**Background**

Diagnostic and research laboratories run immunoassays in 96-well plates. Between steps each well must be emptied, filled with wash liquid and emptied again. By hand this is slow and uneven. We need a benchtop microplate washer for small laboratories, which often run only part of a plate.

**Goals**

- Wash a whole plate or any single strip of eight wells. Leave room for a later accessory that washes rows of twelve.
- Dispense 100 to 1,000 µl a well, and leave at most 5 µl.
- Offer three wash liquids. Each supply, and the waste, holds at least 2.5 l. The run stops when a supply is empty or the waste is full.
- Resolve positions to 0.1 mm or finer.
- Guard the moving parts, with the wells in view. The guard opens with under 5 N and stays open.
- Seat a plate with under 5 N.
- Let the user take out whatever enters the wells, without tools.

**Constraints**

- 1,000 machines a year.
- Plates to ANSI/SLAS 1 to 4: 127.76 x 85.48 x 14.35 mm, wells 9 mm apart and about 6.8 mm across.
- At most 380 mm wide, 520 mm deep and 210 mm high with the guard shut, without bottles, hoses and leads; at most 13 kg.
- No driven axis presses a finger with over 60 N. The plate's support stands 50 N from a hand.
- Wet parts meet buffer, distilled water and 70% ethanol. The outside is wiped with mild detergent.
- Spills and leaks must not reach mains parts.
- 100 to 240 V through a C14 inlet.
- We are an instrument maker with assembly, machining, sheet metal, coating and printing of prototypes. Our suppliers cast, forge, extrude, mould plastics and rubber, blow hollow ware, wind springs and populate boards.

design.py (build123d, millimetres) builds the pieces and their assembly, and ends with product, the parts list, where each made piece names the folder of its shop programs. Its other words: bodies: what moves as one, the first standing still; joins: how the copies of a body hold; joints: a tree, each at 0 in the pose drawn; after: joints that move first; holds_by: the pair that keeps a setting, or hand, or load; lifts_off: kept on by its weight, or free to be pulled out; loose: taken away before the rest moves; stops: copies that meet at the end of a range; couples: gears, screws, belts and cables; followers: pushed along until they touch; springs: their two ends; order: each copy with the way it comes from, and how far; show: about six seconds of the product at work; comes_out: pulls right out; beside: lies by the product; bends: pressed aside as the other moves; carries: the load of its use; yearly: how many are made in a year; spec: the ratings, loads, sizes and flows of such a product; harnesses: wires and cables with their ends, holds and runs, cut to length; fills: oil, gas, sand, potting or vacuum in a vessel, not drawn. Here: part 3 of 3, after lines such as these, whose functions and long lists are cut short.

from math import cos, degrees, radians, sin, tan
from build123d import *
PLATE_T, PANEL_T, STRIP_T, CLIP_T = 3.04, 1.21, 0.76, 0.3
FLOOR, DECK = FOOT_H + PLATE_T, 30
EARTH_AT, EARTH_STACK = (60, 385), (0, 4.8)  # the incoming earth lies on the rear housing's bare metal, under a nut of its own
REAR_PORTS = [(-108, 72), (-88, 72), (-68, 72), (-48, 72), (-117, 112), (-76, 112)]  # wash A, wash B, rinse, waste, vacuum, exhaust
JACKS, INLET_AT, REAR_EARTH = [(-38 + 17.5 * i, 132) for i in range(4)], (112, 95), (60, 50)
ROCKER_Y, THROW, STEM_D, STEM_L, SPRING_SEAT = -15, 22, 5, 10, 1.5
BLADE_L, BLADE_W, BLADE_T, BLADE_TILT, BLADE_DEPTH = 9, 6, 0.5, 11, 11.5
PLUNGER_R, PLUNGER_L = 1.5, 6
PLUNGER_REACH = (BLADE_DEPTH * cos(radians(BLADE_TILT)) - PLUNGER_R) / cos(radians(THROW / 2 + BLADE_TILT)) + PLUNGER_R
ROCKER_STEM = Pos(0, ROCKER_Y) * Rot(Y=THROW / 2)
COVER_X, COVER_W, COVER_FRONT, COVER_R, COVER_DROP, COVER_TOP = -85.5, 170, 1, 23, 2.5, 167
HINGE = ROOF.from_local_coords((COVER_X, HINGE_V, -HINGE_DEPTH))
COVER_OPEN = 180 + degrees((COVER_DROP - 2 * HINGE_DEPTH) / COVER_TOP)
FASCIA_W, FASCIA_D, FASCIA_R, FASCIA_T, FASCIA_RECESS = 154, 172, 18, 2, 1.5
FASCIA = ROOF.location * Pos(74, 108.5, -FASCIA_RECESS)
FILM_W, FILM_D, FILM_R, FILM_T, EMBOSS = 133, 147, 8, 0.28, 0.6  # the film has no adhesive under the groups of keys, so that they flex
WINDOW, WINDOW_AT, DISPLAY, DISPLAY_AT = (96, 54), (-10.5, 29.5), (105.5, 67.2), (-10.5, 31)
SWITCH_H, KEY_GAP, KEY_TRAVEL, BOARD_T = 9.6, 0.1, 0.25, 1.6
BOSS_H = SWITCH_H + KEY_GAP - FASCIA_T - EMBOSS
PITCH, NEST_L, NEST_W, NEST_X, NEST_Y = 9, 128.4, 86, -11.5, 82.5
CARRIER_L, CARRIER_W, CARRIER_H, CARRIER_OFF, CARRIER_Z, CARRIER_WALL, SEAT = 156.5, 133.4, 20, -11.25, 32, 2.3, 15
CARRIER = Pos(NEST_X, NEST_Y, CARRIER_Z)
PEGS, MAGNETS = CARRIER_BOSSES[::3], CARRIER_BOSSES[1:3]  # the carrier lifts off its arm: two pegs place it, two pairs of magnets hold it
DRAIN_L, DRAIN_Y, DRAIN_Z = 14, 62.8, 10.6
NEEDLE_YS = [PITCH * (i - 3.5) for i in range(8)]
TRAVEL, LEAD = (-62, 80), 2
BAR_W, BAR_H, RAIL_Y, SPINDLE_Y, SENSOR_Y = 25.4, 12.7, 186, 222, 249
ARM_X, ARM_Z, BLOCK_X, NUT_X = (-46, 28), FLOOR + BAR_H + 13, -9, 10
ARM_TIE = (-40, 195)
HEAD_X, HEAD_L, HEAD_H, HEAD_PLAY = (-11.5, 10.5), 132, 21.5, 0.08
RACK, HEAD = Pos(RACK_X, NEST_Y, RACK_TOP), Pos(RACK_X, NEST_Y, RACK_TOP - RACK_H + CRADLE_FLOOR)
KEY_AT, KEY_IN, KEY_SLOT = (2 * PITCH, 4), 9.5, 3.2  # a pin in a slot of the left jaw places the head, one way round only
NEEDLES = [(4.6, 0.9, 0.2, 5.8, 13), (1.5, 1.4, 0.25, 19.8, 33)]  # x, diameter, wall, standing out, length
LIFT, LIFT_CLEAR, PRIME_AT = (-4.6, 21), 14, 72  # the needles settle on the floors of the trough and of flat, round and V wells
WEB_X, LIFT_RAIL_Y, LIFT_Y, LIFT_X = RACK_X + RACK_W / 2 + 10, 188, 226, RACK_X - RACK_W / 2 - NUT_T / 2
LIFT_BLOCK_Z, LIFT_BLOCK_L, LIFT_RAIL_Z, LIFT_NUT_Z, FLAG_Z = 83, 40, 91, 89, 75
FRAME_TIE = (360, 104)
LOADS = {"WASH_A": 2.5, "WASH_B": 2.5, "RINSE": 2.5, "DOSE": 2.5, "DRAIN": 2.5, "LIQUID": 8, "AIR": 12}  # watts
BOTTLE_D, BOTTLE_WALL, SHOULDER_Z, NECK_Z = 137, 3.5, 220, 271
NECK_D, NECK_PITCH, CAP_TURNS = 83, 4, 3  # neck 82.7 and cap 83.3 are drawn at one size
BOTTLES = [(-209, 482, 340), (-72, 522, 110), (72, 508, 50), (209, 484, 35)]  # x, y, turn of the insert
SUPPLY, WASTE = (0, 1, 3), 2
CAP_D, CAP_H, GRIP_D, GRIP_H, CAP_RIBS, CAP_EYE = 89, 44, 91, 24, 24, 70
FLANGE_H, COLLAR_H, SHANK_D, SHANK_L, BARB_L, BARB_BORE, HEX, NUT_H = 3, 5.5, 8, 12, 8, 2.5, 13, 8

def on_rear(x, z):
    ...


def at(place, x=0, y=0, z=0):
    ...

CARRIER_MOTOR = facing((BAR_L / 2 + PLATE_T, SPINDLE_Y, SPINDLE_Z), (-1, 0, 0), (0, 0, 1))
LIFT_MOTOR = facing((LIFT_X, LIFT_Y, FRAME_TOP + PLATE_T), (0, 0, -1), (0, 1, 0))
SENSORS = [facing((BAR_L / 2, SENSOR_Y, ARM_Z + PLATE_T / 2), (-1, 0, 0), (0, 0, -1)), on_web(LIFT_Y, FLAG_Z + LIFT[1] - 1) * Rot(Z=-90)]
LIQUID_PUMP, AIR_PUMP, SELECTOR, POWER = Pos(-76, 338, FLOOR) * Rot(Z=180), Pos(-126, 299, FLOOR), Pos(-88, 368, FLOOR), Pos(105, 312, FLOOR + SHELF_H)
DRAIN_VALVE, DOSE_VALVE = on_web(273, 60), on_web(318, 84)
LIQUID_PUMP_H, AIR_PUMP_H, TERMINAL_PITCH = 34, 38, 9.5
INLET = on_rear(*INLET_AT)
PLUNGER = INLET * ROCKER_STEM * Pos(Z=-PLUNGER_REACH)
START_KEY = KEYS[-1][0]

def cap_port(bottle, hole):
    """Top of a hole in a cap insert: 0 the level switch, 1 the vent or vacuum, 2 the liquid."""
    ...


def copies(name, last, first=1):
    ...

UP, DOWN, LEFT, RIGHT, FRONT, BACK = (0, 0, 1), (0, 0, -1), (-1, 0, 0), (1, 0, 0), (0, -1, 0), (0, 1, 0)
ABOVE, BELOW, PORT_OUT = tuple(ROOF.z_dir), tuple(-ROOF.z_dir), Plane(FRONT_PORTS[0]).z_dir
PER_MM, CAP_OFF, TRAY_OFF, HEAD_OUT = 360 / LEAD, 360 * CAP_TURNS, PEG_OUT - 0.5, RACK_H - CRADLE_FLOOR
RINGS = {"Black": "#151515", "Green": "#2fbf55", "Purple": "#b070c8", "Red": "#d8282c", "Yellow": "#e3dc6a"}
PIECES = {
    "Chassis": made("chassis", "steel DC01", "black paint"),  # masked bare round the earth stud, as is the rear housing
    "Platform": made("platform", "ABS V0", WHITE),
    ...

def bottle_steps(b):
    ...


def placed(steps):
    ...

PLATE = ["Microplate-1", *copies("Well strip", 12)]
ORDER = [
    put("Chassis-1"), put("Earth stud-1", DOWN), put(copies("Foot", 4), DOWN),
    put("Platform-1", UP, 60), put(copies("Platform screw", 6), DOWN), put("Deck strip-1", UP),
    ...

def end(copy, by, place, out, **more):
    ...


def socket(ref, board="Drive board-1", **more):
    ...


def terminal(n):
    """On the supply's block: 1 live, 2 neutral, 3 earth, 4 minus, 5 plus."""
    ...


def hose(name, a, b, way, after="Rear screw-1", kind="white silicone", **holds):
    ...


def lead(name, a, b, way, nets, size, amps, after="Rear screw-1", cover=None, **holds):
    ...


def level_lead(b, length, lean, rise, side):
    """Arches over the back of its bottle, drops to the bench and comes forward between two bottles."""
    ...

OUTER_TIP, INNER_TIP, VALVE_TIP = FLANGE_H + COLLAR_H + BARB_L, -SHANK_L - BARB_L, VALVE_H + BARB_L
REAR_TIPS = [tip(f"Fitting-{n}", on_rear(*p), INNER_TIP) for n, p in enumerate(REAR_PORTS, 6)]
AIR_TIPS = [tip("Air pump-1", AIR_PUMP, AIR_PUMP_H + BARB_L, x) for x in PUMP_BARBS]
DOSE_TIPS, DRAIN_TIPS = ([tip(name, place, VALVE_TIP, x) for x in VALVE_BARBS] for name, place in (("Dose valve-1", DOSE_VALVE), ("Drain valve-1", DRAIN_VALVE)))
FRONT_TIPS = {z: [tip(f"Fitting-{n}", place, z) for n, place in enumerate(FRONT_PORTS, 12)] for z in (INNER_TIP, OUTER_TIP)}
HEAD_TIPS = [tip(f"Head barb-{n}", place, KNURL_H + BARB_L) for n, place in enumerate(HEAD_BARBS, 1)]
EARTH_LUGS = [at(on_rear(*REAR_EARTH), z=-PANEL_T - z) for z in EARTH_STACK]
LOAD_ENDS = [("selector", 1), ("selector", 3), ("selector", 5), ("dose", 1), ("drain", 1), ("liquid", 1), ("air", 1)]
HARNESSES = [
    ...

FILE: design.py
    hose("Exhaust", AIR_TIPS[0], REAR_TIPS[5], [150, [-108, 330, 100]]),
    hose("Drain", end("Carrier-1", "fitting", at(CARRIER, 0, DRAIN_Y + DRAIN_L, DRAIN_Z), BACK), DRAIN_TIPS[0], [53, "arm", 205, [-75, 197, 46], [-112, 234, 52], [-75, 272, 58]],
         arm={"tie": "Arm-1", "at": [*ARM_TIE, ARM_Z + PLATE_T + 3.5], "along": LEFT}),
    hose("Head dispense", FRONT_TIPS[OUTER_TIP][0], HEAD_TIPS[0], [134, [-90, 88, 90]], "Housing screw-4"),
    hose("Head suction", FRONT_TIPS[OUTER_TIP][1], HEAD_TIPS[1], [93, [-72, 102, 94]], "Housing screw-4"),
    lead("24 V", socket("J1"), end("Power supply-1", "ferrule", terminal(4.5), BACK, row=RIGHT, pitch=TERMINAL_PITCH), [105, [55, 372, 42]], "VIN GND", "AWG20", 2),
    lead("Carrier motor", socket("J2", keyed="label"), end("Carrier motor-1", "lead", at(CARRIER_MOTOR, 17.6, 0, -22), UP), [80, [45, 288, 72], "t", 115, [122, 255, 84]], "X_1B X_1A X_2A X_2B", "AWG26", 0.8,
         t={"by": "tape", "on": "Power supply-1", "at": at(POWER, -26, -32, 32), "along": RIGHT}),
    lead("Lift motor", socket("J3", keyed="label"), end("Lift motor-1", "lead", at(LIFT_MOTOR, 17.6, 0, -22), BACK), [145, [25, 285, 130]], "Z_1B Z_1A Z_2A Z_2B", "AWG26", 0.8),
    lead("Carrier home", socket("J4", keyed="label"), end("Home sensor-1", "lead", Vector(at(SENSORS[0], -4.5, 0, 5)) + Vector(0, 3.5), BACK), [120, [45, 280, 52], [70, 256, 40]], "+5V GND X_HOME", "AWG26", 0.03),
    lead("Lift home", socket("J5", keyed="label", fitted_in_place=True), end("Home sensor-2", "lead", at(SENSORS[1]), RIGHT), [105, [36, 262, 85]], "+5V GND Z_HOME", "AWG26", 0.03),
    lead("Panel", socket("J8"), socket("J1", "Main board-1"), [290, [70, 345, 100], [125, 335, 95], [130, 285, 100]], "+5V GND SDA SCL", "AWG24", 0.3, cover="braid"),
    lead("Display", socket("J2", "Main board-1"), end("Display-1", "JST PH 4", at(FASCIA, *DISPLAY_AT, -13), BELOW, row=RIGHT), [65, at(FASCIA, -5, 10, -34)],
         "+5V GND TX RX", "AWG26", 0.25, "Main board screw-1"),
    {"name": "Mains", "after": "Rear screw-1",
     "ends": {"inlet": end("Mains inlet-1", "spade 4.8", at(INLET, 0, ROCKER_Y, -22), FRONT, row=LEFT, pitch=12),
              "supply": end("Power supply-1", "ferrule", terminal(1.5), BACK, row=LEFT, pitch=TERMINAL_PITCH)},
     "runs": [["inlet", 80, "supply"]],
     "wires": [["L", "inlet.1", "supply.1", "0.75 mm2 brown", 1], ["N", "inlet.2", "supply.2", "0.75 mm2 blue", 1]]},
    {"name": "Earth", "after": "Rear screw-1",
     "ends": {"inlet": end("Mains inlet-1", "spade 4.8", at(INLET, 0, 12, -22), FRONT), "stud": end("Earth stud-2", "ring M4", EARTH_LUGS[0], UP, row=FRONT)},
     "runs": [["inlet", 130, [80, 372, 98], "stud"]], "wires": [["PE", "inlet.1", "stud.1", "0.75 mm2 green-yellow"]]},
    {"name": "Bonding", "after": "Earth nut-1",
     "ends": {"stud": end("Earth stud-2", "ring M4", EARTH_LUGS[1], RIGHT, row=FRONT), "supply": end("Power supply-1", "ferrule", terminal(3), BACK),
              "chassis": end("Earth stud-1", "ring M4", (*EARTH_AT, FLOOR), RIGHT, row=UP)},
     "runs": [["stud", 70, "supply"], ["stud", 80, [95, 403, 30], "chassis"]],
     "wires": [["PE", "stud.1", f"{to}.1", "0.75 mm2 green-yellow"] for to in ("supply", "chassis")]},
    {"name": "Pumps and valves", "after": "Rear screw-1",
     "ends": {"board": socket("J6"), "selector": end("Selector valve-1", "lead", at(SELECTOR, 29, 19, 30), RIGHT),
              "dose": end("Dose valve-1", "lead", at(DOSE_VALVE, -20, 9, 24), BACK), "drain": end("Drain valve-1", "lead", at(DRAIN_VALVE, -20, 9, 24), BACK),
              "liquid": end("Liquid pump-1", "lead", at(LIQUID_PUMP, -16, -8, 22), RIGHT), "air": end("Air pump-1", "lead", at(AIR_PUMP, 62, 0, 24), RIGHT)},
     "holds": {"top": {"tie": "Lift frame-1", "at": [WEB_X - 3, *FRAME_TIE], "along": DOWN}, "fork": {"at": [-22, 358, 72], "along": DOWN}},
     "runs": [{"via": ["board", 90, [28, 360, 124], [4, 360, 132], "top", 40, "fork"], "cover": "braid"}, *[["fork", length, name] for name, length in (("selector", 65), ("dose", 35), ("drain", 90), ("liquid", 65), ("air", 95))]],
     "wires": [[net, f"board.{2 * n + 1 + k}", f"{name}.{pin + k}", f"AWG26 {colour}", round(LOADS[load] / 24, 1)]
               for n, (load, (name, pin)) in enumerate(zip(LOADS, LOAD_ENDS)) for k, (net, colour) in enumerate((("+24V", "red"), (load, "black")))]},
    {"name": "Level sockets", "after": "Rear screw-1",
     "ends": {"board": socket("J7"), **{f"s{n}": end(f"Sensor socket-{n}", "solder", at(on_rear(*p), z=-13), FRONT, row=RIGHT, pitch=3) for n, p in enumerate(JACKS, 1)}},
     "holds": {"fork": {"at": [30, 380, 134], "along": LEFT}},
     "runs": [["board", 40, "fork"], *[["fork", length, f"s{n}"] for n, length in enumerate((85, 68, 50, 38), 1)]],
     "wires": [[net, f"board.{2 * n - 1 + k}", f"s{n}.{1 + k}", f"AWG26 {colour}", 0.01] for n in range(1, 5) for k, (net, colour) in enumerate(((f"LEVEL{n}", "white"), ("GND", "black")))]},
    level_lead(0, 735, -50, 22, 1), level_lead(1, 615, -42, 14, 1), level_lead(2, 600, 40, 10, -1), level_lead(3, 730, -22, 22, -1)]

CAP_GRIP = [BOTTLES[0][0], BOTTLES[0][1] - GRIP_D / 2, NECK_Z - 22]
CAP_ACT = {"joint": "cap 1", "grip": "Cap-1", "at": CAP_GRIP, "hold": "Bottle-1", "by": [["Cap seal-1", "Bottle-1"], ["Cap-1", "Bottle-1"]], "source": "worked"}
COVER_ACT = {"joint": "cover", "grip": "Cover-1", "at": [COVER_X, -6, DECK + 1.5], "hold": "Platform-1",
             "by": [[name, "Cover-1"] for name in copies("Friction ring", 4)], "source": "worked"}
PLATE_ACT = {"joint": "plate", "grip": "Microplate-1", "at": at(CARRIER, 0, -41, SEAT + 10), "hold": "Carrier-1",
             "by": [[name, "Microplate-1"] for name in copies("Plate clip", 2)], "source": "worked"}
SPEC = {
    "volts": 230, "watts": 60, "grams": 11500, "range_c": [4, 45], "meets": ["water", "ethanol"],  # the rated mass leaves the bottles out
    "mates": [["Carrier-1", "SBS nest"], ["Microplate-1", "SBS plate"], ["Head body-1", "pitch 9"]],
    "wetted": [f"{name}-1" for name in ("Bottle", "Cap insert", "Cap seal", "Port seal", "Fitting", "Port nut", "Dip tube", "Waste tube", "Inlet filter", "Bottle hose",
                                        "Supply level switch", "Waste level switch", "Selector valve", "Liquid pump", "Dose valve", "Drain valve",
                                        "Head body", "Head barb", "Sealing screw", "O-ring", "Barb O-ring", "Dispense needle", "Suction needle", "Carrier")],
    "work": [{"drive": "carrier motor", "by": "motor", "out": "travel", "travel": TRAVEL[1] - TRAVEL[0], "newtons": 10, "rated": 50},  # the drivers are trimmed to 0.4 A: an axis stalls on a finger at 47 N
             {"drive": "lift motor", "by": "motor", "out": "lift", "travel": LIFT[1] - LIFT[0], "newtons": 10, "rated": 50}],
    "flows": [{"of": "water", "bar": 0.5, "in": at(on_rear(*REAR_PORTS[0]), z=OUTER_TIP - 1), "out": at(HEAD, NEEDLES[0][0], NEEDLE_YS[0], 1 - NEEDLES[0][3]), "bore": 0.5},
              {"of": "water", "bar": 0.35, "in": at(HEAD, NEEDLES[1][0], NEEDLE_YS[0], 1 - NEEDLES[1][3]), "out": at(on_rear(*REAR_PORTS[3]), z=OUTER_TIP - 1), "bore": 0.9}],
    "acts": [
        {"act": "screw cap open", **CAP_ACT, "from": 0, "to": CAP_OFF, "curve": [[0, 1400], [90, 60], [CAP_OFF, 30]]},
        {"act": "screw cap close", **CAP_ACT, "from": CAP_OFF, "to": 0, "curve": [[CAP_OFF, 30], [90, 60], [0, 1600]]},
        {"act": "hose on barb", "mate": "silicone hose 6x4", "from": 0, "to": BARB_L, "grip": "Fitting-1", "at": at(cap_port(0, 2), z=OUTER_TIP - 4), "hold": "Bottle-1",
         "by": ["friction of the stretched hose"], "curve": [[0, 0], [4, 18], [BARB_L, 22]], "source": "usual value"},
        {"act": "switch on", "joint": "power", "from": 0, "to": THROW, "grip": "Rocker-1", "at": at(INLET, -7, ROCKER_Y, 5.5), "hold": "Rear housing-1",
         "by": ["Rocker spring-1", ["Rocker plunger-1", "Contact blade-1"]], "curve": [[0, 5], [9, 3.6], [13, -0.9], [THROW, -2]], "source": "worked"},
        {"act": "open the cover", **COVER_ACT, "from": 0, "to": COVER_OPEN, "curve": [[0, 2.1], [25, 2.2], [70, 1.8], [115, 0.9], [COVER_OPEN, -0.2]]},
        {"act": "plate in nest", **PLATE_ACT, "from": 30, "to": 0, "curve": [[30, -0.45], [8, -0.45], [2, 2.6], [0, 1.5]]},
        {"act": "shut the cover", **COVER_ACT, "from": COVER_OPEN, "to": 0, "curve": [[COVER_OPEN, 2], [115, 0.9], [70, 0], [25, -0.4], [0, -0.3]]},
        {"act": "key press", "joint": "start switch", "from": 0, "to": KEY_TRAVEL, "grip": "Start stem-1", "at": at(FASCIA, *START_KEY, FASCIA_T + EMBOSS + FILM_T), "hold": "Housing-1",
         "by": ["the bought switch's snap dome"], "curve": [[0, 0.4], [0.15, 2.7], [0.22, 2.4], [KEY_TRAVEL, 3.3]], "source": "worked"},  # the finger first bends the film 0.1 onto the stem
        {"act": "take the plate out", **PLATE_ACT, "from": 0, "to": 30, "curve": [[0, 2.4], [1.5, 2.4], [8, 0.45], [30, 0.45]]},
        {"act": "lift", "joint": "bottle 3", "from": 0, "to": 40, "grip": "Bottle-3", "at": [BOTTLES[WASTE][0], BOTTLES[WASTE][1] - NECK_D / 2, SHOULDER_Z + 12],
         "hold": "Chassis-1", "by": [], "curve": [[0, 29], [40, 29]], "source": "worked"},
        {"act": "lift the head out", "joint": "head", "from": 0, "to": HEAD_OUT, "grip": "Head body-1", "at": at(HEAD, HEAD_X[0], -40, HEAD_H - 3), "hold": "Head rack-1",
         "by": [], "curve": [[0, 0.9], [HEAD_OUT, 0.9]], "source": "worked"},
        {"act": "lift the carrier off", "joint": "tray", "from": 0, "to": TRAY_OFF, "grip": "Carrier-1", "at": at(CARRIER, CARRIER_OFF + CARRIER_L / 2, 0, CARRIER_H / 2), "hold": "Arm-1",
         "by": copies("Magnet", 4), "curve": [[0, 14], [1, 6], [TRAY_OFF, 2]], "source": "worked"}]}

product = {
    "name": "96-well microplate washer",
    "yearly": 1000,
    "pieces": PIECES,
    "bodies": {
        "frame": ["Chassis-1"],
        "carrier spindle": ["Carrier spindle-1"],
        "lift spindle": ["Lift spindle-1"],
        "carrier": ["Arm-1", "Carrier block-1", "Lead nut-1", *copies("Arm screw", 4), *copies("Arm nut screw", 2), *copies("Carrier peg", 2), *copies("Magnet", 2)],
        "tray": ["Carrier-1", *copies("Magnet", 4, 3), *copies("Plate clip", 2), *copies("Clip screw", 2)],
        "plate": PLATE,
        "rack": ["Head rack-1", "Lift block-1", "Lead nut-2", "Flag pin-1", *copies("Rack washer", 4), *copies("Rack screw", 4), *copies("Rack nut screw", 2)],
        "head": ["Head body-1", "Key pin-1", *copies("Dispense needle", 8), *copies("Suction needle", 8), *copies("Sealing screw", 2), *copies("O-ring", 2),
                 *copies("Barb O-ring", 2), *copies("Head barb", 2)],
        "cover": ["Cover-1"],
        "rocker": ["Rocker-1", "Rocker spring-1"],
        "plunger": ["Rocker plunger-1"],
        "stem": ["Start stem-1"],
        **{f"bottle {b + 1}": [name for name in placed(bottle_steps(b)) if not name.startswith("Cap-")] for b in range(4)},  # with its cap off, an insert lifts out
        **{f"cap {n}": [f"Cap-{n}"] for n in range(1, 5)}},
    "joins": [
        *[[name, "Chassis-1", "glue"] for name in copies("Foot", 4)],
        ["Earth stud-1", "Chassis-1", "press"], ["Deck strip-1", "Platform-1", "glue"], ["Bush-1", "Bush plate-1", "snap"],
        ["Flag pin-1", "Head rack-1", "press"], ["Mains inlet-1", "Rear housing-1", "snap"],
        ["Fascia-1", "Housing-1", "glue"], ["Keypad-1", "Fascia-1", "glue"], ["Display-1", "Fascia-1", "glue"],
        ["Start switch-1", "Main board-1", "solder"], ["Grommet-1", "Lift frame-1", "press"],
        ["Waste tube-1", "Fitting-4", "press"], ["Filter hose-1", "Fitting-10", "press"], ["Filter hose-1", "Aerosol filter-1", "press"],
        *[join for n in (1, 2) for join in ([f"Carrier peg-{n}", "Arm-1", "press"], [f"Magnet-{n}", "Arm-1", "glue"], [f"Magnet-{n + 2}", "Carrier-1", "press"])],
        *[[name, "Supply shelf-1", "press"] for name in copies("Clinch nut", 9, 6)],
        *[[name, "Rear housing-1", "press"] for name in ["Earth stud-2", *copies("Clinch nut", 5)]],
        *[[name, "Lift frame-1", "press"] for name in copies("Standoff", 4) + copies("Rail pin", 2)],
        *[[name, "Housing-1", "press"] for name in copies("Hinge pin", 2)],
        *[[name, "Head body-1", "press"] for name in ["Key pin-1"] + copies("Dispense needle", 8) + copies("Suction needle", 8)],
        *[[f"{name} ring-1", f"Fitting-{n}", "press"] for n, name in enumerate(RINGS, 1)],
        *[[f"Cap seal-{n}", f"Cap insert-{n}", "press"] for n in range(1, 5)],
        *[[f"Dip tube-{n}", f"{name}-{n}", "press"] for n in (1, 2, 3) for name in ("Fitting", "Inlet filter")]],

    "joints": [
        {"name": "lift motor", "type": "hinge", "on": "frame", "moves": "lift spindle", "at": at(LIFT_MOTOR), "axis": DOWN, "range": [v * PER_MM for v in LIFT],
         "after": {"carrier motor": PRIME_AT * PER_MM}},  # the whole stroke is used over the trough; over a plate the head stays behind on the wells' floors
        {"name": "lift", "type": "slide", "on": "frame", "moves": "rack", "at": [WEB_X - 4, LIFT_RAIL_Y, LIFT_BLOCK_Z], "axis": UP, "range": LIFT,
         "after": {"carrier motor": PRIME_AT * PER_MM}},
        {"name": "head", "type": "slide", "on": "rack", "moves": "head", "at": at(HEAD, 0, *KEY_AT), "axis": UP, "range": [0, HEAD_OUT], "comes_out": True, "lifts_off": True},
        {"name": "carrier motor", "type": "hinge", "on": "frame", "moves": "carrier spindle", "at": at(CARRIER_MOTOR), "axis": LEFT,
         "range": [v * PER_MM for v in TRAVEL], "after": {"lift motor": LIFT_CLEAR * PER_MM}},
        {"name": "travel", "type": "slide", "on": "frame", "moves": "carrier", "at": [BLOCK_X, RAIL_Y, ARM_Z - 7], "axis": RIGHT, "range": TRAVEL,
         "after": {"lift motor": LIFT_CLEAR * PER_MM}},
        {"name": "tray", "type": "slide", "on": "carrier", "moves": "tray", "at": at(CARRIER, *PEGS[0], 8), "axis": UP, "range": [0, TRAY_OFF],  # then it is drawn off its drain hose
         "lifts_off": True, "holds_by": ["Magnet-3", "Magnet-1"], "after": {"lift motor": LIFT[1] * PER_MM, "carrier motor": TRAVEL[1] * PER_MM, "cover": 90}},
        {"name": "plate", "type": "slide", "on": "tray", "moves": "plate", "at": at(CARRIER, z=SEAT), "axis": UP, "range": [0, 30], "comes_out": True, "holds_by": "hand",
         "after": {"lift motor": LIFT_CLEAR * PER_MM, "carrier motor": TRAVEL[1] * PER_MM}},
        {"name": "cover", "type": "hinge", "on": "frame", "moves": "cover", "at": list(HINGE), "axis": LEFT, "range": [0, COVER_OPEN],
         "holds_by": ["Friction ring-1", "Cover-1"]},
        {"name": "power", "type": "hinge", "on": "frame", "moves": "rocker", "at": at(INLET, 0, ROCKER_Y), "axis": UP, "range": [0, THROW],
         "holds_by": ["Rocker plunger-1", "Contact blade-1"]},
        {"name": "plunger", "type": "slide", "on": "rocker", "moves": "plunger", "at": at(PLUNGER, z=PLUNGER_L - PLUNGER_R), "axis": list(Plane(PLUNGER).z_dir),
         "range": [0, PLUNGER_REACH - BLADE_DEPTH]},
        {"name": "start switch", "type": "slide", "on": "frame", "moves": "stem", "at": at(FASCIA, *START_KEY, 2 - BOSS_H), "axis": BELOW, "range": [0, KEY_TRAVEL]},
        *[{"name": f"bottle {n}", "type": "slide", "on": "frame", "moves": f"bottle {n}", "at": [x, y, 0], "axis": UP, "range": [0, 40], "loose": True}
          for n, (x, y, _) in enumerate(BOTTLES, 1)],
        *[{"name": f"cap {n}", "type": "screw", "on": f"bottle {n}", "moves": f"cap {n}", "at": [x, y, NECK_Z], "axis": UP, "pitch": NECK_PITCH,
           "range": [0, CAP_OFF], "comes_out": True} for n, (x, y, _) in enumerate(BOTTLES, 1)]],
    "couples": [{"follows": "lift", "drive": "lift motor", "ratio": 1 / PER_MM, "between": ["Lead nut-2", "Lift spindle-1"]},
                {"follows": "travel", "drive": "carrier motor", "ratio": 1 / PER_MM, "between": ["Lead nut-1", "Carrier spindle-1"]}],
    "followers": [{"joint": "head", "between": ["Suction needle-1", "Carrier-1"], "toward": -1},
                  {"joint": "plunger", "between": ["Rocker plunger-1", "Contact blade-1"], "toward": -1}],
    "springs": [{"copy": "Rocker spring-1", "from": ["plunger", at(PLUNGER, z=PLUNGER_L)], "to": ["rocker", at(INLET * ROCKER_STEM, z=SPRING_SEAT)]}],
    "stops": [{"joint": "head", "at": 0, "between": ["Head body-1", "Head rack-1"]},
              {"joint": "tray", "at": 0, "between": ["Carrier-1", "Arm-1"]},
              {"joint": "lift", "at": LIFT[0], "between": ["Lift block-1", "Stop screw-1"]},
              {"joint": "lift", "at": LIFT[1], "between": ["Lead nut-2", "Lift frame-1"]},
              {"joint": "travel", "at": TRAVEL[0], "between": ["Arm-1", "Bush plate-1"]},
              {"joint": "travel", "at": TRAVEL[1], "between": ["Arm-1", "Motor plate-1"]},
              {"joint": "plate", "at": 0, "between": ["Microplate-1", "Carrier-1"]},
              *[{"joint": "power", "at": angle, "between": ["Rocker-1", "Mains inlet-1"]} for angle in (0, THROW)],
              {"joint": "cover", "at": 0, "between": ["Cover-1", "Platform-1"]},
              {"joint": "cover", "at": COVER_OPEN, "between": ["Cover-1", "Housing-1"]}],
    "bends": [[name, "Microplate-1"] for name in copies("Plate clip", 2)],
    "fills": [{"in": f"Bottle-{WASTE + 1}", "of": "water", "litres": 2.5}],  # the waste bottle at its heaviest; the supply bottles have then run empty
    "beside": copies("Bottle hose", 5),
    "carries": [{"on": ["Carrier-1"], "newtons": 50}],
    "spec": SPEC,
    "harnesses": HARNESSES,
    "order": ORDER,
    "show": [{"move": {"cover": COVER_OPEN, "lift motor": 20 * PER_MM}, "seconds": 1.2},
             {"move": {"carrier motor": 78 * PER_MM}, "seconds": 1.2},
             *[{"move": {joint: mm * PER_MM}, "seconds": 0.5} for strip in (5, 4)
               for joint, mm in (("carrier motor", strip * PITCH), ("lift motor", 0), ("lift motor", LIFT_CLEAR))],
             {"move": {"carrier motor": 0, "cover": 0}, "seconds": 1}, {"move": {"lift motor": 0}, "seconds": 0.4}],
}
